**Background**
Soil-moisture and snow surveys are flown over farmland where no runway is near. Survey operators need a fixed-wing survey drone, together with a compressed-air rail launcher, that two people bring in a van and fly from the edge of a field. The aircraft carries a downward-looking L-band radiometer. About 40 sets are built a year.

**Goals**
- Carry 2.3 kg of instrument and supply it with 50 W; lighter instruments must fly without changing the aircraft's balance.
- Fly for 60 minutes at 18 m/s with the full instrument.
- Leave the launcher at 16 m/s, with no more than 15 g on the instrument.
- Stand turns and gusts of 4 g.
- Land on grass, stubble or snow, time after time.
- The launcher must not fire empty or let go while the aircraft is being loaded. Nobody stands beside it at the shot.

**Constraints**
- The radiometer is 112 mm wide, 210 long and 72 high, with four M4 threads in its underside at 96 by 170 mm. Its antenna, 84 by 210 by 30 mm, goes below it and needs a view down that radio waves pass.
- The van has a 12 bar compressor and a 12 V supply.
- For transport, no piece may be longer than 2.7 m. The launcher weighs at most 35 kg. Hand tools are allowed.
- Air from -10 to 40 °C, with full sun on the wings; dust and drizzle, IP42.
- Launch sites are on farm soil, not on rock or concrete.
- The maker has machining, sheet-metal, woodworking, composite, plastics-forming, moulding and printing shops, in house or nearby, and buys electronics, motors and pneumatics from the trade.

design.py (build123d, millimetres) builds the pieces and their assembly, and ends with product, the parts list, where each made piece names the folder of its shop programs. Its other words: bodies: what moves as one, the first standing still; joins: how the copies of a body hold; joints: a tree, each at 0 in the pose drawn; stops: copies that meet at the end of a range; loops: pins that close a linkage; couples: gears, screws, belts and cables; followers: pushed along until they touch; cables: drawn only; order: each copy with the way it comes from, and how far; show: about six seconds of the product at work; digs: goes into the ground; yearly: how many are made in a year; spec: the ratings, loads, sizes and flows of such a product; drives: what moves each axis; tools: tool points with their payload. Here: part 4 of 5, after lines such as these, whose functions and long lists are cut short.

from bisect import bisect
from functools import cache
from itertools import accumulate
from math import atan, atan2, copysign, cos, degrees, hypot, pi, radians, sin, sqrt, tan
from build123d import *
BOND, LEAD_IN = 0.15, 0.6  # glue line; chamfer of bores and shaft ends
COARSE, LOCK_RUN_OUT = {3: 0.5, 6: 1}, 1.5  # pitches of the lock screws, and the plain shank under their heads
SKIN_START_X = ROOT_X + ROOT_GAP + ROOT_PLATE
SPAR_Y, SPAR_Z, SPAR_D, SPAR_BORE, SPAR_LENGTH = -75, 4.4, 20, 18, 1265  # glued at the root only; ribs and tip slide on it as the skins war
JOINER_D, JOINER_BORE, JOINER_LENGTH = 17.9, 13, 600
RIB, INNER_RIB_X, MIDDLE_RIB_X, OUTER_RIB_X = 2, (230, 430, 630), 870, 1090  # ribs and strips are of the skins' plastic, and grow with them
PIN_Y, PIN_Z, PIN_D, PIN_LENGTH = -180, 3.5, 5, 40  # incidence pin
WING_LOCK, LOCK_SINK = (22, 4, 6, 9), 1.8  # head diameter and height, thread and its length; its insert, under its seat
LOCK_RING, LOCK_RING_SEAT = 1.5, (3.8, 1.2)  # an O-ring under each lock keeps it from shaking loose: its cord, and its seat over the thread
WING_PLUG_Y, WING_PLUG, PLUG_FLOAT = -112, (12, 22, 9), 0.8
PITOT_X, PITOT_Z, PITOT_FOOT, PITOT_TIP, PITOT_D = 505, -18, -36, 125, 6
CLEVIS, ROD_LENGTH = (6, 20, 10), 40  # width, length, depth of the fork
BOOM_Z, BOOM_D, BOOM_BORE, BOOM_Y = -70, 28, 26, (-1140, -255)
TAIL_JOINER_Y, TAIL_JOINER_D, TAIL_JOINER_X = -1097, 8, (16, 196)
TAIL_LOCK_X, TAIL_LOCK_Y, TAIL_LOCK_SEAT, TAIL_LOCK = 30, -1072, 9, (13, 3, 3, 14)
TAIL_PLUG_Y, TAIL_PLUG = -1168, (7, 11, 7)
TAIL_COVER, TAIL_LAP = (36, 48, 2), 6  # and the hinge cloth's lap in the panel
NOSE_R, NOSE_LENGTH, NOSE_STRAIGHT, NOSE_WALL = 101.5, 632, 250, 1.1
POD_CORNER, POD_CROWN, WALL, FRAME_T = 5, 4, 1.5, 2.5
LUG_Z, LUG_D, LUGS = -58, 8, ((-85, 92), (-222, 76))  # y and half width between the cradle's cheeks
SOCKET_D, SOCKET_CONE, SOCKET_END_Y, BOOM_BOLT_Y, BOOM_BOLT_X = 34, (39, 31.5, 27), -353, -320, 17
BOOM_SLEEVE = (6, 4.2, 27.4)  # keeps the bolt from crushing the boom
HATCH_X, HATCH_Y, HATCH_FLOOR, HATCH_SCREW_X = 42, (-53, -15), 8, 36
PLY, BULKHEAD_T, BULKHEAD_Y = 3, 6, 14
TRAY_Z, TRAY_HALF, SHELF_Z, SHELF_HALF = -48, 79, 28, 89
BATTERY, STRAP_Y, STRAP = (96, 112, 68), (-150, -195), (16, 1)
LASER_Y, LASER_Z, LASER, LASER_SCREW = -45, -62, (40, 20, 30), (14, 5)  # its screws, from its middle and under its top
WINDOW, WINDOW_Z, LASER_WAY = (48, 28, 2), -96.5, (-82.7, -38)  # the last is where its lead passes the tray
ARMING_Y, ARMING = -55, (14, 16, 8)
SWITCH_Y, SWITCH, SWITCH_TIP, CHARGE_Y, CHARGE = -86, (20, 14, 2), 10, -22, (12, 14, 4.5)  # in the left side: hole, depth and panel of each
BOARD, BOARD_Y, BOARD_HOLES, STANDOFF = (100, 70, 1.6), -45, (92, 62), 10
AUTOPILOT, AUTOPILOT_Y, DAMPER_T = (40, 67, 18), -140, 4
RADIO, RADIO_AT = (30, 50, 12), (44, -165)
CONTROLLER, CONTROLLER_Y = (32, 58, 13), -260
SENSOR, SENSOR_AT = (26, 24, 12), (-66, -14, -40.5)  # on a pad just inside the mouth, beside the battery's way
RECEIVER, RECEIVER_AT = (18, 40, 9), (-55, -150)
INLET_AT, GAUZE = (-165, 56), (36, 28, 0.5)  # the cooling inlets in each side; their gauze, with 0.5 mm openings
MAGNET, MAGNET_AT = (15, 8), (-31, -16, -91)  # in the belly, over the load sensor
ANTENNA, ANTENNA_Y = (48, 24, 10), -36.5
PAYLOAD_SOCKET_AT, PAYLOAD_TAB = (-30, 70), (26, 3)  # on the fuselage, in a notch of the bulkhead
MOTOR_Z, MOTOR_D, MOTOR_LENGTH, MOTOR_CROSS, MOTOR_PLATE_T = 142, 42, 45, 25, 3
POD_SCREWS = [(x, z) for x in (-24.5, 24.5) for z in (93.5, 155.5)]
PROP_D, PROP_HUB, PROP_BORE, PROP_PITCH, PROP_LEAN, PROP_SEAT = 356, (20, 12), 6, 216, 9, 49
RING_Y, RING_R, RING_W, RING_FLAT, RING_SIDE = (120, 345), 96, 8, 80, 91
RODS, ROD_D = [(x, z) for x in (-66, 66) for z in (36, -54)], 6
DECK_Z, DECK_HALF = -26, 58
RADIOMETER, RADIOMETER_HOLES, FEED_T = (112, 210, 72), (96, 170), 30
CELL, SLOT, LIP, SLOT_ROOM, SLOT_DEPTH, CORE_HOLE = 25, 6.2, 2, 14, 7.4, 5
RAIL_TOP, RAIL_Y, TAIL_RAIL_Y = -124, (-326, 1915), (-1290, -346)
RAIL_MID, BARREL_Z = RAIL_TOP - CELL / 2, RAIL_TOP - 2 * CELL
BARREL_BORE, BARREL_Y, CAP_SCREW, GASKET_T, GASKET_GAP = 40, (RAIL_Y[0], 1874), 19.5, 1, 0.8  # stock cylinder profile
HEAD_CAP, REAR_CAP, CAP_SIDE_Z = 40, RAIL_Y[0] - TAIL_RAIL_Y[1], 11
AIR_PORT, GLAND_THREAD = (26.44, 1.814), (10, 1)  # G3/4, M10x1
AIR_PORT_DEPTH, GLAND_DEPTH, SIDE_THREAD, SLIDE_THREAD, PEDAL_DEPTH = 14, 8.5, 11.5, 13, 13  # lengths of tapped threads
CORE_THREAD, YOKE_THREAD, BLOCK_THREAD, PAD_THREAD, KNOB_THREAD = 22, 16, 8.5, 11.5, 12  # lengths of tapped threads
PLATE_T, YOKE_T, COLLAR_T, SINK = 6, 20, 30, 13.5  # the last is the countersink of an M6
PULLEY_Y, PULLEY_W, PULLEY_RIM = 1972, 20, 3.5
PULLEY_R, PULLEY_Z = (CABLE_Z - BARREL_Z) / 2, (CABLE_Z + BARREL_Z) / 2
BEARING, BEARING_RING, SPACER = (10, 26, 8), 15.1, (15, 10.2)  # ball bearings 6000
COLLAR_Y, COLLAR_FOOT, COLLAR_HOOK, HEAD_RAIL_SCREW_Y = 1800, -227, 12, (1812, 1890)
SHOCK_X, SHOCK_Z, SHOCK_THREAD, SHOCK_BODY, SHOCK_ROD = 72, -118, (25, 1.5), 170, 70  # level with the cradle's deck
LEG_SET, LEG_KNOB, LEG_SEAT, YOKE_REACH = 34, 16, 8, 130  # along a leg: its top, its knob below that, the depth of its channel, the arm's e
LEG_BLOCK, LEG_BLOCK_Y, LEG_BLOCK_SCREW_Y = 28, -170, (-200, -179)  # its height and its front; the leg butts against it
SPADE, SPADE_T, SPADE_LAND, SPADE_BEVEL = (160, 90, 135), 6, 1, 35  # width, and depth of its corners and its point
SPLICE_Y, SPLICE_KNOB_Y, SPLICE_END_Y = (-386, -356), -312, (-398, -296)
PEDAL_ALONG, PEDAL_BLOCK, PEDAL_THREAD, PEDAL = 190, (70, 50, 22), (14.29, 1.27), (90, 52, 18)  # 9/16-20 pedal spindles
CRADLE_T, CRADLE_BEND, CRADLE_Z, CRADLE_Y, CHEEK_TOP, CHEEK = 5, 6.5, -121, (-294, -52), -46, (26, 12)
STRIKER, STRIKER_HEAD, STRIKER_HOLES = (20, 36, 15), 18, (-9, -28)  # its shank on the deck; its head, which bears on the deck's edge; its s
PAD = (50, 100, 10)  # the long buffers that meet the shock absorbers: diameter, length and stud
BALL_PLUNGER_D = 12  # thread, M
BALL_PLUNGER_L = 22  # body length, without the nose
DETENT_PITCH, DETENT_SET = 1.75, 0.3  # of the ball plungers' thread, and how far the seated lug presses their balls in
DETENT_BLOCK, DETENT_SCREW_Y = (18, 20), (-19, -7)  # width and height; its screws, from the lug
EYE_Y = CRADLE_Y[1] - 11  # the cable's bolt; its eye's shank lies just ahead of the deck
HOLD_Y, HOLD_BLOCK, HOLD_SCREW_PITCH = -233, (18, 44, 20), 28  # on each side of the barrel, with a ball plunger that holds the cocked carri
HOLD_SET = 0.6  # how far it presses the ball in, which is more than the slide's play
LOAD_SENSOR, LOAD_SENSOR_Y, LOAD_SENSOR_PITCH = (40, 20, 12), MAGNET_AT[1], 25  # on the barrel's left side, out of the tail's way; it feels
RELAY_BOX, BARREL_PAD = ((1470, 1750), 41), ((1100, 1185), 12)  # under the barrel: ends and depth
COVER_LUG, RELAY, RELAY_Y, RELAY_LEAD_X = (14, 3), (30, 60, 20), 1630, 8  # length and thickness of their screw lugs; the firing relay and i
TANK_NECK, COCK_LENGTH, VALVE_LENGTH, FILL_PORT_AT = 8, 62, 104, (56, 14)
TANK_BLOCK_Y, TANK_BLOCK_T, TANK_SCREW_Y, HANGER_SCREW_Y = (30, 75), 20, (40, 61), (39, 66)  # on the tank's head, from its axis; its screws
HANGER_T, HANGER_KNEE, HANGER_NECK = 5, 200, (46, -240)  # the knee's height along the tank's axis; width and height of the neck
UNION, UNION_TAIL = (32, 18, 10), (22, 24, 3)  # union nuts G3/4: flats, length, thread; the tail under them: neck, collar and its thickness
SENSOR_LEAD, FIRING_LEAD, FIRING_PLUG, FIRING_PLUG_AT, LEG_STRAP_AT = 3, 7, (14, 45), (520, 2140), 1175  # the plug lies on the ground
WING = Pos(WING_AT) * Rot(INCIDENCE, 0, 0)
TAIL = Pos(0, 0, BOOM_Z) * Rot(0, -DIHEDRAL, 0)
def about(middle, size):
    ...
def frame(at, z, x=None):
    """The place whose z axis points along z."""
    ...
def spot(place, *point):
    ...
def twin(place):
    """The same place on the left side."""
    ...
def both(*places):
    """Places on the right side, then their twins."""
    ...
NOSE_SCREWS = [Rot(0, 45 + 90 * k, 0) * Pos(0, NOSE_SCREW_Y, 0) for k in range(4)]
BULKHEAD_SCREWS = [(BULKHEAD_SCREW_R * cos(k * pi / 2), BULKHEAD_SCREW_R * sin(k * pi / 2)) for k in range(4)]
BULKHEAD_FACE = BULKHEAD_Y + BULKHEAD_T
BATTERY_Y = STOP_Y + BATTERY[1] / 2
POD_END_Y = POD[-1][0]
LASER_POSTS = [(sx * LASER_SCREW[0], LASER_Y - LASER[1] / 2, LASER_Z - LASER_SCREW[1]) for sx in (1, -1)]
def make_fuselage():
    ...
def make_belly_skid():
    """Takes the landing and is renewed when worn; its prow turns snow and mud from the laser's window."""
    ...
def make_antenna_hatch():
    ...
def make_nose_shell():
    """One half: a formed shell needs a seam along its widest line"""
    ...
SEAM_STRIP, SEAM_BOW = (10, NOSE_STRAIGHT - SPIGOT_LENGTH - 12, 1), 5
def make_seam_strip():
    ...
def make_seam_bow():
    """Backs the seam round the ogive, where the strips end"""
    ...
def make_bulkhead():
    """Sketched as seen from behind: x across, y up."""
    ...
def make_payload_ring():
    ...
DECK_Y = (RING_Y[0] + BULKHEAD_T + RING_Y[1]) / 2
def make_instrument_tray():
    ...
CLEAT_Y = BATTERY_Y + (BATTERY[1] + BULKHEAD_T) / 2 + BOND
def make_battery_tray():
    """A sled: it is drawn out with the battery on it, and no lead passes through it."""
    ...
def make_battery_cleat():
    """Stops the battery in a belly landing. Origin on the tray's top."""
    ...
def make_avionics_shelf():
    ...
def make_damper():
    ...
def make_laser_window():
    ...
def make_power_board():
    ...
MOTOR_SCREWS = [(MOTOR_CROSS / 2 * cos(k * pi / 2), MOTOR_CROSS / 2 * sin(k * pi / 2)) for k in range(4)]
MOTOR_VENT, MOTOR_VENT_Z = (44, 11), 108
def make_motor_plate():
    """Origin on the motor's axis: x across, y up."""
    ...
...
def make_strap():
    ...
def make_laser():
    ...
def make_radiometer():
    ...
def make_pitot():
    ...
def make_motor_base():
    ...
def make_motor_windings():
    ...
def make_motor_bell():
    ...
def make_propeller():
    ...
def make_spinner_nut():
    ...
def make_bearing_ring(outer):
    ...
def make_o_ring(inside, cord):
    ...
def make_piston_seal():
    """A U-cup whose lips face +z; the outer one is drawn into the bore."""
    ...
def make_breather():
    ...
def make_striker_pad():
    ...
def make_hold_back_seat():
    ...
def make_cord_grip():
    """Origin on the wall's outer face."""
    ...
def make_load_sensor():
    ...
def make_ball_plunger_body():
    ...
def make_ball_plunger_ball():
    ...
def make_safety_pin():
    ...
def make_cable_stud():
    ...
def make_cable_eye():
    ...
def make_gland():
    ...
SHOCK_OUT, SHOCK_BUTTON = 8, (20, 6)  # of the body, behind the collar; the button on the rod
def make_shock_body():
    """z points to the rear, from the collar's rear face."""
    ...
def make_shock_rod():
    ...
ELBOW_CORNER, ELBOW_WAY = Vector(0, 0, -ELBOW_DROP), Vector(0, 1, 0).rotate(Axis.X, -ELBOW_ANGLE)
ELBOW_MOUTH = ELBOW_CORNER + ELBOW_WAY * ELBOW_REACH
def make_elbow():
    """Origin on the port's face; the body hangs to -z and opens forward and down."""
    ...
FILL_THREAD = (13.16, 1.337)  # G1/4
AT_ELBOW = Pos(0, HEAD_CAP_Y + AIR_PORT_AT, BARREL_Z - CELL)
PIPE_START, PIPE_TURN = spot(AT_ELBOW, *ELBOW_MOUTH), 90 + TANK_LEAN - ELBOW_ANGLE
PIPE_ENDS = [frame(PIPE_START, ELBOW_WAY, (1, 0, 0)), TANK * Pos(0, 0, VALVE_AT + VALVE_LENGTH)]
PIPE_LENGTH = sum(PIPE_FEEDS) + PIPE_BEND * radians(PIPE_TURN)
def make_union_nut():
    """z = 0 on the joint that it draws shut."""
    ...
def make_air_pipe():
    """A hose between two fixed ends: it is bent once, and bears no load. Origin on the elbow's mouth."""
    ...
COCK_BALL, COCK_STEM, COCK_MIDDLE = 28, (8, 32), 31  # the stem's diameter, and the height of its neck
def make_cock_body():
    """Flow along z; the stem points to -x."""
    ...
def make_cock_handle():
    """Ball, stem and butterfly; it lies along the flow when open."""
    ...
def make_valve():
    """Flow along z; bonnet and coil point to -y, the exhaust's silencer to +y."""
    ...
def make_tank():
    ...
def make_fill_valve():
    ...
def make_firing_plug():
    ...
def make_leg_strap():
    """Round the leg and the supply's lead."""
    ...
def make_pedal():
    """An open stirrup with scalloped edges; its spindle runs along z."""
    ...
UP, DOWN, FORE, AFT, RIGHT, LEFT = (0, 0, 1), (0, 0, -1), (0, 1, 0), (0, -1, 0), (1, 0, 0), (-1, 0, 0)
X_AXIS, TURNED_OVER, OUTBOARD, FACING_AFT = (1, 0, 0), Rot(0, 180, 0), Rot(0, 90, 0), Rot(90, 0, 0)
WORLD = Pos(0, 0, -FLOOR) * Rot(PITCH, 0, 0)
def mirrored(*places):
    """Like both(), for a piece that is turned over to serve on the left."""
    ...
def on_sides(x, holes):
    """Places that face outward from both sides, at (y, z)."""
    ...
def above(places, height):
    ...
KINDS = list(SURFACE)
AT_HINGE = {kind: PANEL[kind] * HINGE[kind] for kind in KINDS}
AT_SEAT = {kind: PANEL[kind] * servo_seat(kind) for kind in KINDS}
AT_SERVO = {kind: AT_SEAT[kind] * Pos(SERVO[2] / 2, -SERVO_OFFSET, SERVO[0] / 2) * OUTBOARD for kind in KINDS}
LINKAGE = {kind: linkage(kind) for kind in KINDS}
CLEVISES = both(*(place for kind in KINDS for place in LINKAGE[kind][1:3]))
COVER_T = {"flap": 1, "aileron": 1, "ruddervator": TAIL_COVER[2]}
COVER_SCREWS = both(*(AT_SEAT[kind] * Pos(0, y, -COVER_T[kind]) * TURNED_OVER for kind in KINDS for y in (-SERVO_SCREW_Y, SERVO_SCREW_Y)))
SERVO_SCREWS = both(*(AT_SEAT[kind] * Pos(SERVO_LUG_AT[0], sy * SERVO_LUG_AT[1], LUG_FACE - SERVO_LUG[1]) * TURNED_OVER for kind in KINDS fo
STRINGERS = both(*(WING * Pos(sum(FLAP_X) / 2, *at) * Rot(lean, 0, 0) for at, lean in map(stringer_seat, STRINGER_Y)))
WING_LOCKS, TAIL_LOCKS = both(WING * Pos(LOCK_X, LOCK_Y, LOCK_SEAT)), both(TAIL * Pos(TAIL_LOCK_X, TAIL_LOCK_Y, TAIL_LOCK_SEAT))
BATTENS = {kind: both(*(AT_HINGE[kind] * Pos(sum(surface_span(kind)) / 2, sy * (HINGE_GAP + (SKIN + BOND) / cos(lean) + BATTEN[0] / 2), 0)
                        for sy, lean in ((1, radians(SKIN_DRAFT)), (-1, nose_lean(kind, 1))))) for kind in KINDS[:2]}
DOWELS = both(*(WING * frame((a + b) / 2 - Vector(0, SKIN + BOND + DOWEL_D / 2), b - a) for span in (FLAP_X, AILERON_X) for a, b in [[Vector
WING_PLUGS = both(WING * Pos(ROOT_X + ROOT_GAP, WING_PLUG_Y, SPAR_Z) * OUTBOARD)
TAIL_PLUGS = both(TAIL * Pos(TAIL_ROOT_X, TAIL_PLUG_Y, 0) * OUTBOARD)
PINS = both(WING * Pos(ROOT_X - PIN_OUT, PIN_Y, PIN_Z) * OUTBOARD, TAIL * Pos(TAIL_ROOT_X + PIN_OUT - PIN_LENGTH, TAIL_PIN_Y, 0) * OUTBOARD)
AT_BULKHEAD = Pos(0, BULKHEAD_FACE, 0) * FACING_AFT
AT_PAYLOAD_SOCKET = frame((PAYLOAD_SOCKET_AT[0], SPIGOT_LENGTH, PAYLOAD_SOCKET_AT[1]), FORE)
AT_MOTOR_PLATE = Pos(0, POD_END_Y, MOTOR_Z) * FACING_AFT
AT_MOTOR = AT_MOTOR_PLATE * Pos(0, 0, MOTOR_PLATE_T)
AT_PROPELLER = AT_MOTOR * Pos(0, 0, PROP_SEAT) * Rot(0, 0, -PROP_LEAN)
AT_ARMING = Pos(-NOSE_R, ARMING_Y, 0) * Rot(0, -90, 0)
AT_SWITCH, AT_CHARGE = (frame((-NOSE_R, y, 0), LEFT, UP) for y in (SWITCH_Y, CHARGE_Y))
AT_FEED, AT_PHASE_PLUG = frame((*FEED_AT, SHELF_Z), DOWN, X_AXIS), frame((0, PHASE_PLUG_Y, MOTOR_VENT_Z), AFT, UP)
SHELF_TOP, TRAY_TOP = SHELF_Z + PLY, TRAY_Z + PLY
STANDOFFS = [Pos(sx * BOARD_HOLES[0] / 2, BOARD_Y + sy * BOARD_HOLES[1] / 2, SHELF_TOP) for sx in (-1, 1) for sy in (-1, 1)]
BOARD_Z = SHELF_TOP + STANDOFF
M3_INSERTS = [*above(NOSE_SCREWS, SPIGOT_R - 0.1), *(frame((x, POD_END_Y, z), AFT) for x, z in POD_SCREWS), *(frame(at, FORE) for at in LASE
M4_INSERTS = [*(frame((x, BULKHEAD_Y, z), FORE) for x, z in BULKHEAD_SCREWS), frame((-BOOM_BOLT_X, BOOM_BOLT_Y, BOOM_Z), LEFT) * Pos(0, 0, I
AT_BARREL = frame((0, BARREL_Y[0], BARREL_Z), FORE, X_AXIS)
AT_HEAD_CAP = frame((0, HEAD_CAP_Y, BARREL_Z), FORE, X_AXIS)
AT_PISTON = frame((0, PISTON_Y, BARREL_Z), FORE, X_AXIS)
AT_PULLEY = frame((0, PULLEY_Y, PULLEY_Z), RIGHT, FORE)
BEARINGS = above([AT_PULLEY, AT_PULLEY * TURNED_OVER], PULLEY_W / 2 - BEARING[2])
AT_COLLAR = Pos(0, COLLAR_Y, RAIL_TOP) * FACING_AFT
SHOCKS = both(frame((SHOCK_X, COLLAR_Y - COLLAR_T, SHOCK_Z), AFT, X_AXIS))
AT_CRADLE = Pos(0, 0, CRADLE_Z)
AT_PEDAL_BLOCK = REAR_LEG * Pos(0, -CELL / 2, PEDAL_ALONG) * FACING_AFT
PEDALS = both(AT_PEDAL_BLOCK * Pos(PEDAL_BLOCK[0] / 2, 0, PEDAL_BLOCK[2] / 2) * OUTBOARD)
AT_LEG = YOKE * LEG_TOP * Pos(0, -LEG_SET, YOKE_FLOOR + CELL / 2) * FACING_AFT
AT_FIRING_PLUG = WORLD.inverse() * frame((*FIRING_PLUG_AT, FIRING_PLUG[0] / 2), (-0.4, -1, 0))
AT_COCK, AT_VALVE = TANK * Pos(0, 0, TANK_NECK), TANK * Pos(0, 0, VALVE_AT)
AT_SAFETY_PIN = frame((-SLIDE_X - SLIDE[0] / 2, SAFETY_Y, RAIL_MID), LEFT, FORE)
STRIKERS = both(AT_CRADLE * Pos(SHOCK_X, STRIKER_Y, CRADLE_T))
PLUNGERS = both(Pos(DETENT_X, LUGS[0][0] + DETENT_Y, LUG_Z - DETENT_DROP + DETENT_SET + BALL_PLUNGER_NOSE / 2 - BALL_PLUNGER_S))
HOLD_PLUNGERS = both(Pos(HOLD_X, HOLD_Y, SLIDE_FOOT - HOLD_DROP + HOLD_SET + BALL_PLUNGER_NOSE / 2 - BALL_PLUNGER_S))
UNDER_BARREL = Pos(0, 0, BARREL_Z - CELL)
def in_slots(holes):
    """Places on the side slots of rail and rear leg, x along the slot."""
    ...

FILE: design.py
# Faces of the slots that screws go into
HEAD_SLOTS, REAR_SLOTS, KNOB_SLOTS = in_slots(HEAD_SLOT_HOLES), in_slots(REAR_SLOT_HOLES), in_slots([(SPLICE_KNOB_Y, RAIL_MID)])
COLLAR_SLOTS = [frame((x, COLLAR_Y - COLLAR_T / 2, RAIL_TOP), UP, FORE) for x, _ in slotted_cores(2)]
PEDAL_SLOTS = [AT_PEDAL_BLOCK * frame((x, y, 0), UP, FORE) for x, y in PEDAL_SCREWS]


def copies(piece, places):
    return [WORLD * place * piece for place in places]


if __name__ == "__main__":
    m3x6, m3x8, m4x10 = make_button_screw(3, 6), make_button_screw(3, 8), make_button_screw(4, 10)
    m5x12, m5x16, tapping_screw, slot_nut = make_button_screw(5, 12), make_button_screw(5, 16), make_tapping_screw(), make_slot_nut()
    m5x18, m8x20, cap_m5x35, knob_m6x35, union_nut = make_button_screw(5, 18), make_button_screw(8, 20), make_cap_screw(5, 35), make_knob(6, 35), make_union_nut()
    flap, aileron, rudder = (AT_HINGE[kind] for kind in KINDS)
    assembly = Compound(children=[
        WORLD * make_fuselage(),  # Fuselage-1
        WORLD * WING * make_antenna_hatch(),  # Antenna hatch-1
        WORLD * WING * Pos(0, ANTENNA_Y, HATCH_FLOOR + 3) * TURNED_OVER * make_unit(ANTENNA),  # Positioning antenna-1
        *copies(tapping_screw, both(WING * Pos(HATCH_SCREW_X, sum(HATCH_Y) / 2, HATCH_FLOOR + 2))),  # Hatch screw
        *copies(make_insert(3), M3_INSERTS),  # Insert M3
        *copies(make_insert(4), M4_INSERTS),  # Insert M4
        *copies(make_insert(6), above(WING_LOCKS, -LOCK_SINK)),  # Insert M6
        WORLD * Pos(0, LUGS[0][0], LUG_Z) * OUTBOARD * make_front_lug(),  # Front lug-1
        WORLD * Pos(0, LUGS[1][0], LUG_Z) * OUTBOARD * make_rear_lug(),  # Rear lug-1
        WORLD * Pos(0, LASER_Y, WINDOW_Z - WINDOW[2]) * make_laser_window(),  # Laser window-1
        WORLD * make_belly_skid(),  # Belly skid-1
        WORLD * Pos(MAGNET_AT) * make_tube(MAGNET[0], 0, MAGNET[1]),  # Belly magnet-1
        WORLD * make_inlet_gauze(1),  # Inlet gauze right-1
        WORLD * make_inlet_gauze(-1),  # Inlet gauze left-1
        WORLD * AT_ARMING * make_socket(ARMING),  # Arming socket-1
        WORLD * AT_ARMING * make_arming_key(),  # Arming plug-1
        WORLD * AT_SWITCH * make_switch_body(),  # Main switch-1
        WORLD * AT_SWITCH * make_switch_rocker(),  # Main switch rocker-1
        WORLD * AT_CHARGE * make_charge_socket(),  # Charge socket-1
        WORLD * AT_CHARGE * Pos(0, 0, -CHARGE[2] - 3) * make_hex_nut(CHARGE[0], 14, 3),  # Charge socket nut-1
        WORLD * Pos(0, 0, TRAY_Z) * make_battery_tray(),  # Battery tray-1
        WORLD * Pos(0, CLEAT_Y, TRAY_TOP) * FACING_AFT * make_battery_cleat(),  # Battery cleat-1
        WORLD * Pos(0, BATTERY_Y, TRAY_TOP) * make_unit(BATTERY),  # Battery-1
        *copies(make_strap(), [Pos(0, y, TRAY_Z) for y in STRAP_Y]),  # Battery strap
        WORLD * Pos(SENSOR_AT) * make_current_sensor(),  # Current sensor-1
        WORLD * Pos(SENSOR_AT) * Pos(0, 0, SENSOR[2]) * make_plug(ARMING),  # Battery plug-1
        WORLD * Pos(0, LASER_Y, LASER_Z) * make_laser(),  # Laser altimeter-1
        *copies(make_button_screw(3, 25), [frame((x, y + LASER[1], z), FORE) for x, y, z in LASER_POSTS]),  # Laser screw
        WORLD * Pos(0, 0, SHELF_Z) * make_avionics_shelf(),  # Avionics shelf-1
        *copies(make_standoff(), STANDOFFS),  # Standoff
        WORLD * Pos(0, BOARD_Y, BOARD_Z) * make_power_board(),  # Power board-1
        *copies(m3x6, [place * Pos(0, 0, -PLY) * TURNED_OVER for place in STANDOFFS] + above(STANDOFFS, STANDOFF + BOARD[2])),  # Board screw
        WORLD * Pos(0, AUTOPILOT_Y, SHELF_TOP) * make_damper(),  # Damper-1
        WORLD * Pos(0, AUTOPILOT_Y, SHELF_TOP + DAMPER_T) * make_unit(AUTOPILOT),  # Autopilot-1
        WORLD * Pos(*RADIO_AT, SHELF_TOP) * make_unit(RADIO),  # Radio modem-1
        WORLD * Pos(*RECEIVER_AT, SHELF_TOP) * make_unit(RECEIVER),  # Receiver-1
        WORLD * Pos(0, CONTROLLER_Y, SHELF_TOP) * make_unit(CONTROLLER),  # Motor controller-1
        WORLD * AT_FEED * make_socket(ARMING),  # Controller socket-1
        WORLD * AT_FEED * make_plug(ARMING),  # Controller plug-1
        WORLD * AT_PHASE_PLUG * make_socket(ARMING),  # Phase socket-1
        WORLD * AT_PHASE_PLUG * make_plug(ARMING),  # Phase plug-1
        WORLD * AT_MOTOR_PLATE * make_motor_plate(),  # Motor plate-1
        WORLD * AT_MOTOR_PLATE * Pos(0, MOTOR_VENT_Z - MOTOR_Z) * make_vent_grommet(),  # Vent grommet-1
        WORLD * AT_MOTOR_PLATE * Pos(0, MOTOR_VENT_Z - MOTOR_Z, -1.2 - BOND - GAUZE[2]) * make_outlet_gauze(46, 13, -5, 0, 5),  # Lead gauze-1
        WORLD * AT_MOTOR_PLATE * Pos(0, MOTOR_VENT_Z - MOTOR_Z - 13, MOTOR_PLATE_T + BOND) * make_outlet_gauze(36, 10),  # Outlet gauze-1
        *copies(m3x8, [frame((x, POD_END_Y - MOTOR_PLATE_T, z), AFT) for x, z in POD_SCREWS]),  # Pod screw
        *copies(m3x8, [AT_MOTOR_PLATE * Pos(x, y) * TURNED_OVER for x, y in MOTOR_SCREWS]),  # Motor screw
        WORLD * AT_MOTOR * make_motor_base(),  # Motor base-1
        WORLD * AT_MOTOR * make_motor_windings(),  # Motor windings-1
        WORLD * AT_MOTOR * make_motor_bell(),  # Motor bell-1
        WORLD * AT_PROPELLER * make_propeller(),  # Propeller-1
        WORLD * AT_PROPELLER * Pos(0, 0, PROP_HUB[1]) * make_spinner_nut(),  # Spinner nut-1
        WORLD * AT_BULKHEAD * make_bulkhead(),  # Bulkhead-1
        *copies(make_thumb_screw(), [frame((x, BULKHEAD_FACE, z), FORE) for x, z in BULKHEAD_SCREWS]),  # Bulkhead screw
        WORLD * AT_PAYLOAD_SOCKET * make_payload_socket(),  # Payload socket-1
        WORLD * AT_PAYLOAD_SOCKET * Pos(0, 0, -PAYLOAD_TAB[1] - 3) * make_hex_nut(16, 19, 3),  # Payload socket nut-1
        WORLD * AT_PAYLOAD_SOCKET * make_payload_plug(),  # Payload plug-1
        *copies(make_tube(ROD_D, 0, RING_Y[1] + BULKHEAD_T - BULKHEAD_Y), [frame((x, BULKHEAD_Y, z), FORE) for x, z in RODS]),  # Payload rod
        *copies(make_payload_ring(), [Pos(0, y + BULKHEAD_T, 0) * FACING_AFT for y in RING_Y]),  # Payload ring
        WORLD * Pos(0, DECK_Y, DECK_Z) * make_instrument_tray(),  # Instrument tray-1
        WORLD * Pos(0, DECK_Y, DECK_Z + PLY) * make_radiometer(),  # Radiometer-1
        WORLD * Pos(0, DECK_Y, DECK_Z) * TURNED_OVER * make_unit((RADIOMETER_HOLES[0] - 12, RADIOMETER[1], FEED_T)),  # Radiometer antenna-1
        *copies(m4x10, both(*(Pos(RADIOMETER_HOLES[0] / 2, DECK_Y + sy * RADIOMETER_HOLES[1] / 2, DECK_Z) * TURNED_OVER for sy in (-1, 1)))),  # Instrument screw
        *copies(make_nose_shell(), [Location(), TURNED_OVER]),  # Nose shell
        *copies(make_seam_strip(), both(Pos(NOSE_R - NOSE_WALL - 0.2 - SEAM_STRIP[2], NOSE_STRAIGHT - SEAM_STRIP[1] / 2, 0) * OUTBOARD)),  # Seam strip
        WORLD * make_seam_bow(),  # Seam bow-1
        *copies(m3x6, above(NOSE_SCREWS, NOSE_R)),  # Nose screw
        WORLD * WING * Pos(-JOINER_LENGTH / 2, SPAR_Y, SPAR_Z) * OUTBOARD * make_tube(JOINER_D, JOINER_BORE, JOINER_LENGTH),  # Wing joiner-1
        *copies(make_socket(WING_PLUG, True), WING_PLUGS),  # Wing socket
        *copies(make_plug(WING_PLUG, True), WING_PLUGS),  # Wing plug
        *copies(make_wing_lock(), WING_LOCKS),  # Wing lock
        *copies(make_o_ring(WING_LOCK[2], LOCK_RING), above(WING_LOCKS, -LOCK_RING_SEAT[1] / 2)),  # Wing lock ring
        *copies(make_pin(PIN_D, PIN_LENGTH), PINS),  # Incidence pin
        WORLD * WING * make_upper_skin_right(),  # Upper skin right-1
        WORLD * WING * make_upper_skin_left(),  # Upper skin left-1
        WORLD * WING * make_lower_skin_right(),  # Lower skin right-1
        WORLD * WING * make_lower_skin_left(),  # Lower skin left-1
        WORLD * WING * make_root_rib_right(),  # Root rib right-1
        WORLD * WING * make_root_rib_left(),  # Root rib left-1
        WORLD * WING * make_wing_tip_right(),  # Wing tip right-1
        WORLD * WING * make_wing_tip_left(),  # Wing tip left-1
        *copies(make_tube(SPAR_D, SPAR_BORE, SPAR_LENGTH), both(WING * Pos(SKIN_START_X, SPAR_Y, SPAR_Z) * OUTBOARD)),  # Spar
        *copies(make_inner_rib(), both(*(WING * Pos(x, 0, 0) for x in INNER_RIB_X))),  # Inner rib
        *copies(make_middle_rib(), both(WING * Pos(MIDDLE_RIB_X, 0, 0))),  # Middle rib
        *copies(make_outer_rib(), both(WING * Pos(OUTER_RIB_X, 0, 0))),  # Outer rib
        *copies(make_hinge_batten(), BATTENS["flap"]),  # Hinge batten
        *copies(make_aileron_batten(), BATTENS["aileron"]),  # Aileron batten
        *copies(make_stringer(), STRINGERS),  # Stringer
        *copies(make_edge_dowel(), DOWELS),  # Edge dowel
        WORLD * WING * Pos(PITOT_X, 0, 0) * make_pitot_pylon(),  # Pitot pylon-1
        WORLD * WING * frame((PITOT_X, PITOT_FOOT, PITOT_Z), FORE) * make_pitot(),  # Pitot probe-1
        WORLD * flap * make_flap_top_right(),  # Flap top right-1
        WORLD * flap * make_flap_bottom_right(),  # Flap bottom right-1
        WORLD * twin(flap) * make_flap_top_left(),  # Flap top left-1
        WORLD * twin(flap) * make_flap_bottom_left(),  # Flap bottom left-1
        WORLD * aileron * make_aileron_top_right(),  # Aileron top right-1
        WORLD * aileron * make_aileron_bottom_right(),  # Aileron bottom right-1
        WORLD * twin(aileron) * make_aileron_top_left(),  # Aileron top left-1
        WORLD * twin(aileron) * make_aileron_bottom_left(),  # Aileron bottom left-1
        *copies(make_ruddervator_half_a(), mirrored(rudder)),  # Ruddervator half A
        *copies(make_ruddervator_half_b(), mirrored(rudder)),  # Ruddervator half B
        *copies(make_flap_cloth(), mirrored(flap)),  # Flap cloth
        *copies(make_aileron_cloth(), mirrored(aileron)),  # Aileron cloth
        *copies(make_ruddervator_cloth(), mirrored(rudder)),  # Ruddervator cloth
        *copies(make_flap_horn(), both(flap)),  # Flap horn
        *copies(make_aileron_horn(), both(aileron)),  # Aileron horn
        *copies(make_ruddervator_horn(), both(rudder)),  # Ruddervator horn
        *copies(make_servo_frame(), both(AT_SEAT["flap"], AT_SEAT["aileron"])),  # Servo frame
        *copies(make_servo_cover(), mirrored(*above([AT_SEAT["flap"], AT_SEAT["aileron"]], -COVER_T["flap"] / 2))),  # Servo cover
        *copies(make_tail_cover(), mirrored(AT_SEAT["ruddervator"] * Pos(0, 0, -TAIL_COVER[2] / 2))),  # Tail cover
        *copies(tapping_screw, COVER_SCREWS),  # Cover screw
        *copies(tapping_screw, SERVO_SCREWS),  # Servo screw
        *copies(make_servo_case(), both(*AT_SERVO.values())),  # Servo case
        *copies(make_servo_output(), both(*(LINKAGE[kind][0] for kind in KINDS))),  # Servo output
        *copies(make_clevis(), CLEVISES),  # Clevis
        *copies(make_pin(2, CLEVIS[0]), [place * OUTBOARD * Pos(0, 0, -CLEVIS[0] / 2) for place in CLEVISES]),  # Clevis pin
        *copies(make_hex_nut(3, 5.5, 1.5), [place * Pos(0, -CLEVIS[1], 0) * FACING_AFT for place in CLEVISES]),  # Rod nut
        *copies(make_push_rod(), both(*(LINKAGE[kind][3] for kind in KINDS))),  # Push rod
        WORLD * frame((0, BOOM_Y[0], BOOM_Z), FORE, X_AXIS) * make_boom(),  # Boom-1
        WORLD * frame((-BOOM_SLEEVE[2] / 2, BOOM_BOLT_Y, BOOM_Z), RIGHT) * make_tube(*BOOM_SLEEVE),  # Boom sleeve-1
        WORLD * frame((BOOM_BOLT_X, BOOM_BOLT_Y, BOOM_Z), RIGHT) * make_button_screw(4, 40),  # Boom bolt-1
        WORLD * Pos(0, 0, BOOM_Z) * make_tail_fitting(),  # Tail fitting-1
        *copies(make_tube(TAIL_JOINER_D, 6, TAIL_JOINER_X[1] - TAIL_JOINER_X[0]), both(TAIL * Pos(TAIL_JOINER_X[0], TAIL_JOINER_Y, 0) * OUTBOARD)),  # Tail joiner
        *copies(make_socket(TAIL_PLUG, True), TAIL_PLUGS),  # Tail socket
        *copies(make_plug(TAIL_PLUG, True), TAIL_PLUGS),  # Tail plug
        *copies(make_tail_lock(), TAIL_LOCKS),  # Tail lock
        *copies(make_o_ring(TAIL_LOCK[2], LOCK_RING), above(TAIL_LOCKS, -LOCK_RING_SEAT[1] / 2)),  # Tail lock ring
        WORLD * TAIL * make_tail_panel_right(),  # Tail panel right-1
        WORLD * twin(TAIL) * make_tail_panel_left(),  # Tail panel left-1
        WORLD * TAIL * make_hinge_strip_right(),  # Hinge strip right-1
        WORLD * twin(TAIL) * make_hinge_strip_left(),  # Hinge strip left-1
        *copies(make_tail_tip(), mirrored(TAIL)),  # Tail tip
        WORLD * frame((0, RAIL_Y[0], RAIL_MID), FORE, X_AXIS) * make_rail(),  # Rail-1
        WORLD * frame((0, TAIL_RAIL_Y[0], RAIL_MID), FORE, X_AXIS) * make_tail_rail(),  # Tail rail-1
        WORLD * frame((0, RAIL_Y[0] - REAR_CAP / 2, RAIL_MID), RIGHT, FORE) * make_rail_joiner(),  # Rail joiner-1
        WORLD * AT_BARREL * make_barrel(),  # Barrel-1
        WORLD * AT_HEAD_CAP * Pos(0, 0, -(GASKET_GAP + GASKET_T) / 2) * make_gasket(),  # Gasket-1
        WORLD * AT_HEAD_CAP * make_head_cap(),  # Head cap-1
        WORLD * AT_REAR_CAP * make_rear_cap(),  # Rear cap-1
        *copies(make_cap_screw(5, 55), [AT_HEAD_CAP * Pos(x, y, HEAD_CAP) for x, y in CAP_SCREWS]),  # Head cap screw
        *copies(cap_m5x35, [AT_REAR_CAP * Pos(x, y, REAR_CAP) for x, y in CAP_SCREWS]),  # Rear cap screw
        *copies(make_sunk_screw(40), [AT_REAR_CAP * Pos(x, y, REAR_CAP) for x, y in RAIL_SCREWS]),  # Rail screw
        WORLD * AT_REAR_CAP * Pos(0, 0, REAR_CAP) * make_breather(),  # Breather-1
        WORLD * Pos(0, 0, LEG_BLOCK_Z) * make_leg_block(),  # Leg block-1

        *copies(cap_m5x35, [Pos(x, y, LEG_BLOCK_Z - LEG_BLOCK / 2) * TURNED_OVER for x, y in LEG_BLOCK_SCREWS]),  # Block screw
        WORLD * AT_SAFETY_PIN * make_safety_pin(),  # Safety pin-1
        *copies(make_hold_back_block(), both(Pos(HOLD_X, HOLD_Y, HOLD_BLOCK_Z))),  # Hold-back block
        *copies(make_button_screw(5, 25), on_sides(CELL + HOLD_BLOCK[0], HOLD_SCREWS)),  # Hold-back screw
        WORLD * frame((-CELL, LOAD_SENSOR_Y, LOAD_SENSOR_Z), LEFT, AFT) * make_load_sensor(),  # Load sensor-1
        *copies(m5x18, [frame((-CELL - LOAD_SENSOR[2], y, z), LEFT, AFT) for y, z in SENSOR_SCREWS]),  # Sensor screw
        WORLD * UNDER_BARREL * make_relay_box(),  # Relay box-1
        WORLD * UNDER_BARREL * Pos(0, RELAY_Y, WALL - RELAY_BOX[1]) * make_unit(RELAY),  # Firing relay-1
        *copies(make_cord_grip(), [UNDER_BARREL * frame((sx * RELAY_LEAD_X, RELAY_BOX[0][1] - COVER_LUG[0], RELAY_LEAD_Z), FORE, X_AXIS) for sx in (1, -1)]),  # Cord grip
        WORLD * UNDER_BARREL * make_barrel_pad(),  # Barrel pad-1
        *copies(make_button_screw(5, 10), [UNDER_BARREL * Pos(x, y, -COVER_LUG[1]) * TURNED_OVER for x, y in LUG_SCREWS[RELAY_BOX] + LUG_SCREWS[BARREL_PAD]]),  # Lug screw
        WORLD * AT_HEAD_CAP * Pos(0, 0, HEAD_CAP) * make_gland(),  # Cable gland-1
        WORLD * AT_PISTON * make_piston(),  # Piston-1
        WORLD * AT_PISTON * Pos(0, 0, -PISTON_GROOVE[2] - PISTON_GROOVE[1]) * make_piston_seal(),  # Piston seal-1
        WORLD * AT_PISTON * make_cable_stud(),  # Cable stud-1
        *copies(make_head_plate(), both(Pos(CELL + PLATE_T / 2, PULLEY_Y, PULLEY_Z))),  # Head plate
        *copies(make_rear_plate(), [frame((sx * (CELL + PLATE_T / 2), 0, RAIL_MID), RIGHT, FORE) for sx in (1, -1)]),  # Rear plate
        *copies(make_leg_plate(), [REAR_LEG * frame((sx * (CELL + PLATE_T / 2), 0, 0), RIGHT, UP) for sx in (1, -1)]),  # Leg plate
        *copies(slot_nut, above(HEAD_SLOTS + REAR_SLOTS + KNOB_SLOTS + COLLAR_SLOTS + PEDAL_SLOTS, -LIP)),  # Slot nut
        *copies(m5x12, above(HEAD_SLOTS + REAR_SLOTS + COLLAR_SLOTS, PLATE_T)),  # Slot screw
        *copies(make_knob(5, 12), above(KNOB_SLOTS, PLATE_T)),  # Clamp knob
        *copies(make_knob(5, 16), on_sides(CELL + PLATE_T, [tuple(LEG_KNOB_AT)[1:]])),  # Rear leg knob
        WORLD * AT_CAP_KNOB * knob_m6x35,  # Cap knob-1
        *copies(knob_m6x35, [YOKE * Pos(x, y, YOKE_FLOOR + CELL) for x, y in LEG_KNOBS]),  # Front leg knob
        *copies(m5x16, on_sides(CELL + PLATE_T, HEAD_TAPPED_HOLES)),  # Plate screw
        *copies(m8x20, on_sides(CELL + PLATE_T, YOKE_HOLES)),  # Yoke screw
        *copies(m5x18, above(PEDAL_SLOTS, PEDAL_FLOOR)),  # Leg screw
        WORLD * AT_PULLEY * make_pulley(),  # Pulley-1
        *copies(make_bearing_ring(True), BEARINGS),  # Bearing outer ring
        *copies(make_bearing_ring(False), BEARINGS),  # Bearing inner ring
        *copies(make_outer_spacer(), above(BEARINGS, BEARING[2])),  # Outer spacer
        WORLD * AT_PULLEY * Pos(0, 0, -SPACER_LENGTH["inner"] / 2) * make_inner_spacer(),  # Inner spacer-1
        WORLD * AT_PULLEY * Pos(0, 0, CELL + PLATE_T) * make_cap_screw(10, 75),  # Pulley bolt-1
        WORLD * AT_PULLEY * TURNED_OVER * Pos(0, 0, CELL + PLATE_T) * make_hex_nut(10, 16, 8.4, 3),  # Pulley nut-1
        WORLD * Pos(0, PULLEY_Y, PULLEY_Z) * make_rope_keeper(),  # Rope keeper-1
        *copies(make_head_bar(), [Pos(0, y, z) * OUTBOARD for y, z in HEAD_BAR_HOLES]),  # Head bar
        *copies(make_tank_hanger(), both(Pos(CELL + PLATE_T + HANGER_T / 2, 0, 0))),  # Tank hanger
        *copies(make_button_screw(8, 25), on_sides(CELL + PLATE_T + HANGER_T, HEAD_BAR_HOLES)),  # Head bar screw
        WORLD * AT_COLLAR * make_collar(),  # Collar-1
        *copies(make_shock_body(), SHOCKS),  # Shock absorber
        *copies(make_shock_rod(), SHOCKS),  # Shock rod
        *copies(make_hex_nut(SHOCK_THREAD[0], 32, 8), above(SHOCKS, -COLLAR_T - 8)),  # Shock nut
        WORLD * YOKE * make_yoke(),  # Yoke-1
        *copies(make_front_leg(), both(AT_LEG)),  # Front leg
        WORLD * REAR_LEG * make_rear_leg(),  # Rear leg-1
        WORLD * REAR_LEG * Pos(0, 0, -SPADE_T) * make_spade(),  # Spade-1
        *copies(make_button_screw(6, 25), [REAR_LEG * Pos(x, y, -SPADE_T) * TURNED_OVER for x, y in slotted_cores(2)]),  # Spade screw
        WORLD * AT_PEDAL_BLOCK * make_pedal_block(),  # Pedal block-1
        *copies(make_pedal(), PEDALS),  # Pedal
        WORLD * AT_ELBOW * make_elbow(),  # Elbow-1
        WORLD * Pos(PIPE_START) * make_air_pipe(),  # Air pipe-1
        *copies(union_nut, PIPE_ENDS),  # Hose nut
        WORLD * AT_VALVE * make_valve(),  # Firing valve-1
        WORLD * AT_VALVE * union_nut,  # Union nut-1
        WORLD * AT_COCK * make_cock_body(),  # Shut-off valve-1
        WORLD * AT_COCK * Pos(0, 0, COCK_MIDDLE) * make_cock_handle(),  # Shut-off handle-1
        WORLD * TANK * make_tank(),  # Air tank-1
        WORLD * TANK * Pos(*FILL_PORT_AT) * make_fill_valve(),  # Fill valve-1
        WORLD * TANK * make_tank_block(),  # Tank block-1
        *copies(make_button_screw(8, 35), [TANK * Pos(0, y, TANK_BLOCK_T) for y in TANK_SCREW_Y]),  # Tank screw
        *copies(m8x20, on_sides(CELL + PLATE_T + HANGER_T, HANGER_HOLES)),  # Hanger screw
        WORLD * AT_FIRING_PLUG * make_firing_plug(),  # Supply plug-1
        WORLD * AT_LEG * Pos(0, 0, LEG_STRAP_AT - LEG_SET) * make_leg_strap(),  # Leg strap-1
        WORLD * AT_CRADLE * make_cradle(),  # Cradle-1
        *copies(make_slide(), [AT_CRADLE * Pos(sx * SLIDE_X, SLIDE_Y) * Rot(0, 0, 90 - sx * 90) for sx in (1, -1)]),  # Slide
        *copies(m5x16, [AT_CRADLE * Pos(x, y, CRADLE_T) for x, y in CRADLE_SCREWS]),  # Slide screw
        *copies(make_hold_back_seat(), both(Pos(HOLD_X, HOLD_Y, SLIDE_FOOT))),  # Hold-back seat
        WORLD * AT_CRADLE * Pos(0, EYE_Y, CRADLE_T) * make_cable_eye(),  # Cable eye-1
        WORLD * AT_CRADLE * Pos(0, EYE_Y) * TURNED_OVER * make_sunk_screw(16),  # Eye screw-1
        WORLD * AT_CRADLE * Pos(0, EYE_Y, CRADLE_T + 4) * make_hex_nut(6, 10, 5.2, 1.8),  # Eye nut-1
        *copies(make_striker(), STRIKERS),  # Striker
        *copies(make_striker_pad(), [place * frame((0, STRIKER_HEAD, PAD_Z), FORE) for place in STRIKERS]),  # Striker pad
        *copies(make_detent_block(), both(Pos(DETENT_X, LUGS[0][0], DETENT_Z))),  # Detent block
        *copies(m5x16, both(*(frame((LUGS[0][1], LUGS[0][0] + y, DETENT_Z), LEFT) for y in DETENT_SCREW_Y))),  # Detent screw
        *copies(make_ball_plunger_body(), PLUNGERS + HOLD_PLUNGERS),  # Ball plunger
        *copies(make_ball_plunger_ball(), above(PLUNGERS, -DETENT_SET) + above(HOLD_PLUNGERS, -HOLD_SET)),  # Plunger ball
        *copies(m5x16, [AT_CRADLE * Pos(x, y) * TURNED_OVER for x, y in STRIKER_SCREWS]),  # Striker screw
    ])


# ---------------------------------------------------------------- product

def point(place, *at):
    return list(spot(WORLD * place, *at))


def way(place, *along):
    return list(spot(WORLD * place, *along) - spot(WORLD * place, 0, 0, 0))


def named(piece, *numbers):
    return [f"{piece}-{n}" for n in numbers]


def numbered(piece, first, last):
    return named(piece, *range(first, last + 1))


HERE = Location()
SILVER, ORANGE, BLACK, ALUMINIUM = "#a3a8ae paint", "#d4500f paint", "black plastic", "aluminium"
ALLOY, PROFILE = "aluminium 6061-T6", "aluminium 6063-T6"
MADE = {
    ("PA12", SILVER): ["Fuselage", "Root rib right", "Root rib left", "Tail panel right", "Tail panel left", "Hinge strip right", "Hinge strip left"],
    ("PA12", ORANGE): ["Wing tip right", "Wing tip left", "Tail tip"],
    ("PA12", "black paint"): ["Antenna hatch", "Tail fitting", "Pitot pylon", "Belly skid", "Rope keeper", "Relay box"],
    ("PA12", "white plastic"): ["Flap horn", "Aileron horn", "Ruddervator horn", "Servo frame", "Barrel pad"],
    ("ASA", SILVER): ["Nose shell", "Upper skin right", "Upper skin left", "Lower skin right", "Lower skin left", "Servo cover", "Tail cover", "Ruddervator half A", "Ruddervator half B",
                      *(f"{kind} {half} {side}" for kind in ("Flap", "Aileron") for half in ("top", "bottom") for side in ("right", "left"))],
    ("ASA", "grey plastic"): ["Seam strip", "Seam bow", "Inner rib", "Middle rib", "Outer rib", "Hinge batten", "Aileron batten", "Stringer", "Edge dowel"],
    ("plywood", "plywood"): ["Bulkhead", "Payload ring", "Instrument tray", "Battery tray", "Battery cleat", "Avionics shelf"],
    ("fabric", "dark grey fabric"): ["Flap cloth", "Aileron cloth", "Ruddervator cloth"],
    ("foam", "black foam"): ["Damper"],
    ("acrylic", "clear"): ["Laser window"],
    ("FR4", "green"): ["Power board"],
    ("rubber NBR", "black rubber"): ["Gasket"],
    ("acetal (POM)", BLACK): ["Slide", "Piston"],
    (ALLOY, "black anodised"): ["Motor plate", "Pedal block", "Tank hanger"],
    (ALLOY, "#c8794a anodised"): ["Tail lock"],
    ("stainless steel 303", "#c8794a paint"): ["Wing lock"],
    (ALLOY, ALUMINIUM): ["Head cap", "Rear cap", "Head plate", "Rear plate", "Leg plate", "Leg block", "Yoke", "Collar", "Pulley", "Outer spacer", "Inner spacer", "Striker", "Detent block",
                         "Hold-back block", "Head bar", "Tank block", "Rail joiner"],
    ("aluminium 7075-T6", ALUMINIUM): ["Front lug", "Rear lug"],
    ("aluminium 5052-H32", ALUMINIUM): ["Cradle"],
    (PROFILE, ALUMINIUM): ["Rail", "Tail rail", "Rear leg", "Front leg"],
    (PROFILE, "#bfc2c5 anodised"): ["Barrel"],
    ("structural steel S355", "zinc steel"): ["Spade"],
}
# Screws in metal threads are set with threadlocker, air threads with thread sealant
STANDARD = {
    "TAPPING 2.2x6.5": ["Hatch screw", "Cover screw", "Servo screw"], "INSERT M3x4": ["Insert M3"], "INSERT M4x6": ["Insert M4"], "INSERT M6x6": ["Insert M6"],
    "ISO7380 M3x6": ["Board screw", "Nose screw"], "ISO7380 M3x8": ["Pod screw", "Motor screw"], "ISO7380 M3x25": ["Laser screw"], "ISO7380 M4x10": ["Instrument screw"],
    "ISO7380 M4x40": ["Boom bolt"], "ORING 6x1.5": ["Wing lock ring"], "ORING 3x1.5": ["Tail lock ring"], "ISO2338 2x6": ["Clevis pin"],
    "ISO2338 5x40": ["Incidence pin"], "ROD M3x40": ["Push rod"], "ISO4035 M3": ["Rod nut"], "BEARING 6000": ["Bearing outer ring", "Bearing inner ring"],
}
PLATED = {
    "ISO7380 M5x12": ["Slot screw"], "ISO7380 M5x16": ["Plate screw", "Slide screw", "Striker screw", "Detent screw"], "ISO7380 M5x18": ["Leg screw", "Sensor screw"],
    "ISO7380 M5x10": ["Lug screw"], "ISO7380 M5x25": ["Hold-back screw"], "ISO7380 M8x25": ["Head bar screw"], "ISO7380 M8x35": ["Tank screw"],
    "ISO7380 M6x25": ["Spade screw"], "ISO7380 M8x20": ["Yoke screw", "Hanger screw"], "ISO10642 M6x16": ["Eye screw"], "ISO10642 M6x40": ["Rail screw"], "ISO7040 M6": ["Eye nut"],
    "ISO4762 M5x55": ["Head cap screw"], "ISO4762 M5x35": ["Rear cap screw", "Block screw"], "ISO4762 M10x75": ["Pulley bolt"], "ISO7040 M10": ["Pulley nut"],
}
LEFT_HAND = {"left": True}  # the propeller turns clockwise seen from behind, so its drag tightens such a nut


def thread(male, d, pitch, start, end):
    return {"male": male, "d": d, "pitch": pitch, "from": list(start), "to": list(end)}


def bought(name, material, finish, grams, *threads, **more):
    return {"bought": name, "material": material, "finish": finish, "grams": grams, **({"threads": list(threads)} if threads else {}), **more}


CARBON, CARBON_LOOK = "carbon fibre", "#26272a plastic"
MOTOR = "brushless outrunner motor 3520, 400 KV, 42 x 45, shaft 6 with left-hand thread, 22 V 55 A"
SERVO_UNIT = "digital wing servo 30 x 10 x 26 with two lugs, steel gears 300:1, ball-raced, 7.4 V 1.5 A, 0.8 N m"
SHOCK = "shock absorber M25x1.5 with return spring, self-compensating, stroke 70, 150 J, up to 5 m/s"
ROCKER = "round snap-in rocker switch, hole 20, on-off, 10 A 30 V DC"
PLUNGER = "ball plunger M12 x 22, slot, steel, 30 to 55 N"
HOSE = f"corrugated hose DN 19 with black braid and two union nuts G3/4, {PIPE_LENGTH:.0f} long, 20 bar, least bend radius 70"
VALVE = "pilot-operated solenoid valve 3/2, G3/4 with union inlet and exhaust silencer, vents its outlet at rest, 16 bar, 12 V 8 W"
COCK = "ball valve G3/4, female and male, butterfly handle, DN 20, 30 bar"
UNION_THREAD = thread(False, *AIR_PORT, (0, 0, -UNION[2]), (0, 0, UNION_TAIL[2]))
UNITS = {
    "Positioning antenna": bought("GNSS receiver with patch antenna and compass, CAN, 5 V 0.1 A", "ceramic", BLACK, 22),
    "Arming socket": bought("XT60 panel socket, keyed, 60 A", "PA6", "yellow plastic", 6),
    "Arming plug": bought("XT60 loop plug, keyed, 60 A", "PA6", "red plastic", 8),
    "Battery": bought("lithium-ion pack 6S5P 21.6 V 17 Ah, with 60 A fuse, protection, balancer and thermistor", "cells in shrink film", "blue plastic", 1500),
    "Battery plug": bought("XT60 cable plug with two signal pins, keyed, 60 A", "PA6", "yellow plastic", 4),
    "Battery strap": bought("hook-and-loop strap 16 mm", "fabric", "black fabric", 5, flexible=True),
    "Current sensor": bought("battery monitor 60 A for current, voltage and thermistor, CAN, with an XT60 inlet and a tap fused 7.5 A", "FR4", BLACK, 24),
    "Main switch": bought(ROCKER, "PA6", BLACK, 4),
    "Main switch rocker": bought(ROCKER, "PA6", BLACK, 1),
    "Charge socket": bought("DC panel socket 5.5 x 2.5, M12, 30 V 5 A", "PA6", BLACK, 4, thread(True, CHARGE[0], 1, (0, 0, 0), (0, 0, -CHARGE[1]))),
    "Charge socket nut": bought("panel nut M12x1", "brass", "nickel", 1.5, thread(False, CHARGE[0], 1, (0, 0, 0), (0, 0, 3))),
    "Controller socket": bought("XT60 panel socket, keyed, 60 A", "PA6", "yellow plastic", 6),
    "Controller plug": bought("XT60 cable plug, keyed, 60 A", "PA6", "yellow plastic", 4),
    "Phase socket": bought("motor cable socket, 3 poles, keyed, 60 A", "PA6", "yellow plastic", 5),
    "Phase plug": bought("motor cable plug, 3 poles, keyed, 60 A", "PA6", "yellow plastic", 5),
    "Bulkhead screw": bought("knurled thumb screw M4 x 12, with collar, head 16 x 9.5", "aluminium", "black anodised", 3, thread(True, 4, 0.7, (0, 0, 0), (0, 0, -12))),
    "Laser altimeter": bought("laser range finder 100 m, CAN, 5 V 0.2 A", "ABS", BLACK, 22),
    "Standoff": bought("hexagon standoff M3 x 10, female-female, 5.5 across flats, brass", "brass", "brass", 1.76, *(thread(False, 3, 0.5, (0, 0, z), (0, 0, STANDOFF / 2)) for z in (0, STANDOFF))),
    "Autopilot": bought("autopilot 67 x 40 x 18 with inertial unit and barometer, CAN, 5 V 0.5 A", "aluminium", "dark grey anodised", 50),
    "Radio modem": bought("radio modem 900 MHz 1 W with wire dipole, 5 V 0.8 A", "aluminium", "black anodised", 30),
    "Receiver": bought("radio control receiver 2.4 GHz, 5 V 0.1 A", "ABS", BLACK, 8),
    "Motor controller": bought("sensorless brushless motor controller 6S 60 A, with brake", "aluminium", "red anodised", 55),
    "Motor base": bought(MOTOR, "aluminium", "black anodised", 35, *(thread(False, 3, 0.5, (x, y, 0), (x, y, 7)) for x, y in MOTOR_SCREWS)),
    "Motor windings": bought(MOTOR, "copper on silicon steel", "copper", 90),
    "Motor bell": bought(MOTOR, "aluminium and steel", "black anodised", 70, thread(True, 6, 1, (0, 0, PROP_SEAT + 8), (0, 0, PROP_SEAT + PROP_HUB[1] + 10)) | LEFT_HAND),
    "Vent grommet": bought("oval grommet 44 x 11 for a 3 mm panel", "rubber", "black rubber", 2),
    "Lead gauze": bought("polyamide gauze 46 x 13 with three holes 3.6, openings 0.5", "PA6", BLACK, 0.1),
    "Outlet gauze": bought("polyamide gauze 36 x 10, openings 0.5", "PA6", BLACK, 0.1),
    **dict.fromkeys(("Inlet gauze right", "Inlet gauze left"), bought("polyamide gauze 36 x 32, openings 0.5", "PA6", BLACK, 0.2)),
    "Belly magnet": bought("neodymium disc magnet 15 x 8", "neodymium iron boron", "nickel", 10.6),
    "Propeller": bought("pusher propeller 14 x 8.5, two blades, bore 6", "PA6-GF30", "#6f7172 plastic", 37),
    "Spinner nut": bought("spinner nut M6 left-hand", "aluminium", "black anodised", 7, thread(False, 6, 1, (0, 0, 0), (0, 0, 12)) | LEFT_HAND),
    "Payload socket": bought("GX16 panel socket, 8 poles, keyed, 5 A", "zinc", "nickel", 9, thread(True, 16, 1, (0, 0, 0), (0, 0, -10)), thread(True, 16, 1, (0, 0, 2), (0, 0, 7))),
    "Payload socket nut": bought("panel nut M16x1", "brass", "nickel", 2, thread(False, 16, 1, (0, 0, 0), (0, 0, 3))),
    "Payload plug": bought("GX16 cable plug, 8 poles, keyed, 5 A", "zinc", "nickel", 14, thread(False, 16, 1, (0, 0, 2.5), (0, 0, 7))),
    "Payload rod": bought("pultruded carbon rod 6 x 337", CARBON, CARBON_LOOK, 15),
    "Radiometer": bought("L-band radiometer receiver, 22 V 50 W", "aluminium", "#c9981a anodised", 1900,
                         *(thread(False, 4, 0.7, (x, y, 0), (x, y, 9)) for x in about(0, RADIOMETER_HOLES[0]) for y in about(0, RADIOMETER_HOLES[1]))),
    "Radiometer antenna": bought("L-band patch antenna on foam", "FR4", "#efe3cf plastic", 350),
    "Wing joiner": bought("roll-wrapped carbon tube 17.9 x 13 x 600", CARBON, CARBON_LOOK, 110),
    "Spar": bought("roll-wrapped carbon tube 20 x 18 x 1265", CARBON, CARBON_LOOK, 117),
    "Boom": bought("roll-wrapped carbon tube 28 x 26 x 885, cross-drilled", CARBON, CARBON_LOOK, 116),
    "Boom sleeve": bought("spacer tube 6 x 4.2 x 27.4", "aluminium", ALUMINIUM, 1),
    "Tail joiner": bought("roll-wrapped carbon tube 8 x 6 x 180", CARBON, CARBON_LOOK, 6),
    "Wing socket": bought("blind-mate socket, 8 poles, contacts float 0.8, 5 A", "PA6", "green plastic", 3),
    "Wing plug": bought("blind-mate plug, 8 poles, keyed, tapered nose, 5 A", "PA6", "green plastic", 3),
    "Tail socket": bought("blind-mate socket, 3 poles, contacts float 0.8, 3 A", "PA6", BLACK, 0.9),
    "Tail plug": bought("blind-mate plug, 3 poles, keyed, tapered nose, 3 A", "PA6", BLACK, 0.9),
    "Pitot probe": bought("pitot-static probe with pressure sensor, CAN, 5 V", CARBON, CARBON_LOOK, 12),
    "Servo case": bought(SERVO_UNIT, "aluminium", "dark grey anodised", 21),
    "Servo output": bought(SERVO_UNIT, "aluminium", ALUMINIUM, 2),
    "Clevis": bought("clevis M3 for a 2 mm pressed pin", "aluminium", ALUMINIUM, 0.8, thread(False, 3, 0.5, (0, -CLEVIS[1], 0), (0, -CLEVIS[2], 0))),
    "Cable gland": bought("sliding gland M10x1 with PTFE seal, for a 4 mm coated cable", "brass", "brass", 16, thread(True, *GLAND_THREAD, (0, 0, 0), (0, 0, -7))),
    "Cable stud": bought("swaged stud terminal M8 for 3 mm wire rope", "stainless steel 316", "stainless steel", 17, thread(True, 8, 1.25, (0, 0, 0), (0, 0, -PISTON_THREAD))),
    "Cable eye": bought("swaged eye terminal 6 mm for 3 mm wire rope", "stainless steel 316", "stainless steel", 13),
    "Slot nut": bought("T-slot nut M5 for 25-series profile, slot 6, with a sprung ball that keeps it in place", "mild steel", "zinc steel", 4, thread(False, 5, 0.8, (0, 0, 1), (0, 0, -4))),
    "Clamp knob": bought("fluted knob screw M5 x 12", "PA6", BLACK, 6, thread(True, 5, 0.8, (0, 0, 0), (0, 0, -12))),
    "Rear leg knob": bought("fluted knob screw M5 x 16", "PA6", BLACK, 7, thread(True, 5, 0.8, (0, 0, 0), (0, 0, -16))),
    **dict.fromkeys(("Front leg knob", "Cap knob"), bought("fluted knob screw M6 x 35", "PA6", BLACK, 14, thread(True, 6, 1, (0, 0, 0), (0, 0, -35)))),
    "Piston seal": bought("pneumatic piston lip seal 40 x 30 x 7, U-cup, 16 bar", "polyurethane rubber", "black rubber", 3),
    "Breather": bought("breather plug G3/4 with stainless gauze filter", "brass", "nickel", 28, thread(True, *AIR_PORT, (0, 0, 0), (0, 0, -AIR_PORT_DEPTH))),
    "Striker pad": bought("cellular polyurethane buffer 50 x 100 with a hard cap, on an aluminium plate with an M8 stud", "polyurethane rubber", "black rubber", 115,
                          thread(True, 8, 1.25, (0, 0, 0), (0, 0, -PAD[2]))),
    "Hold-back seat": bought("ball button 8 x 6 for ball plungers, 90 degree seat, hardened, to press in", "stainless steel 420", "stainless steel", 2.1),
    "Load sensor": bought("magnetic proximity switch, closes at 0.8 mT, PNP, 12 V 0.02 A", "ABS", BLACK, 14),
    "Firing relay": bought("potted one-shot timer relay with an enable input, 0.3 s, 12 V 5 A", "ABS", BLACK, 45),
    "Cord grip": bought("cord grip grommet for a 7 mm cable, for an 11 mm hole in a 1.5 mm panel", "rubber", "black rubber", 1),
    "Ball plunger": bought(PLUNGER, "mild steel", "blackened steel", 14.83, thread(True, BALL_PLUNGER_D, DETENT_PITCH, (0, 0, -BALL_PLUNGER_L), (0, 0, 0))),
    "Plunger ball": bought(PLUNGER, "hardened steel", "hardened steel", 2.093),
    "Safety pin": bought("detent pin 6 x 90 with a ring for its lanyard", "stainless steel 304", "stainless steel", 38),
    "Shock absorber": bought(SHOCK, "steel", "dark grey paint", 400, thread(True, *SHOCK_THREAD, (0, 0, SHOCK_OUT), (0, 0, SHOCK_OUT - SHOCK_BODY))),
    "Shock rod": bought(SHOCK, "steel", "chrome", 45),
    "Shock nut": bought("lock nut M25x1.5", "steel", "zinc steel", 24, thread(False, *SHOCK_THREAD, (0, 0, 0), (0, 0, 8))),
    "Pedal": bought("open stirrup pedal, 9/16-20 spindle, right-hand thread", "aluminium", "black anodised", 80, thread(True, *PEDAL_THREAD, (0, 0, 0), (0, 0, -11))),
    "Elbow": bought("elbow 45 degrees G3/4, both ends male, 16 bar", "bronze", "copper", 150,
                    thread(True, *AIR_PORT, (0, 0, 0), (0, 0, 12)), thread(True, *AIR_PORT, ELBOW_MOUTH - ELBOW_WAY * 12, ELBOW_MOUTH)),
    "Air pipe": bought(HOSE, "stainless steel 316", BLACK, 130),
    "Hose nut": bought(HOSE, "bronze", "copper", 55, UNION_THREAD),
    "Firing valve": bought(VALVE, "aluminium", "black anodised", 900, thread(True, *AIR_PORT, (0, 0, VALVE_LENGTH - 13), (0, 0, VALVE_LENGTH))),
    "Union nut": bought(VALVE, "brass", "nickel", 55, UNION_THREAD),
    "Shut-off valve": bought(COCK, "brass", "nickel", 200, thread(False, *AIR_PORT, (0, 0, 0), (0, 0, AIR_PORT_DEPTH)), thread(True, *AIR_PORT, (0, 0, COCK_LENGTH - 13), (0, 0, COCK_LENGTH))),
    "Shut-off handle": bought(COCK, "brass", "red paint", 70),
    "Air tank": bought("certified aluminium air tank 13 l, 16 bar, G3/4 and G1/4, with drain and two M8 mounting bosses", "aluminium", ALUMINIUM, 3810,
                       *(thread(False, 8, 1.25, (0, y, 0), (0, y, -YOKE_THREAD - 1)) for y in TANK_SCREW_Y),
                       thread(True, *AIR_PORT, (0, 0, TANK_NECK), (0, 0, TANK_NECK + 12)), thread(False, *FILL_THREAD, (*FILL_PORT_AT, 0), (*FILL_PORT_AT, -14))),
    "Supply plug": bought("12 V supply plug, 2 poles, keyed, 3 A", "PA6", BLACK, 15),
    "Leg strap": bought("hook-and-loop cable strap 16 mm", "fabric", "black fabric", 3, flexible=True),
    "Fill valve": bought("tank manifold G1/4 with fill coupling, check valve, gauge and 12 bar relief valve", "brass", "brass", 420, thread(True, *FILL_THREAD, (0, 0, 0), (0, 0, -11))),
}
PIECES = {name: {"folder": name.lower().replace(" ", "_").replace("-", "_"), "material": material, "finish": finish} for (material, finish), names in MADE.items() for name in names}
PIECES |= {name: {"bought": standard} for standard, names in STANDARD.items() for name in names} | UNITS
PIECES |= {name: {"bought": standard, "finish": "zinc steel"} for standard, names in PLATED.items() for name in names}
for name, (_, _, d, length) in (("Wing lock", WING_LOCK), ("Tail lock", TAIL_LOCK)):
    PIECES[name]["threads"] = [thread(True, d, COARSE[d], (0, 0, -length), (0, 0, -LOCK_RUN_OUT))]
PIECES["Collar"]["threads"] = [thread(False, *SHOCK_THREAD, (x, SHOCK_Z - RAIL_TOP, 0), (x, SHOCK_Z - RAIL_TOP, COLLAR_T)) for x in (-SHOCK_X, SHOCK_X)]
PIECES["Rear cap"]["threads"] = [thread(False, *AIR_PORT, (0, 0, 0), (0, 0, REAR_CAP))]
for kind in KINDS:
    PIECES[f"{kind.capitalize()} cloth"]["flexible"] = True
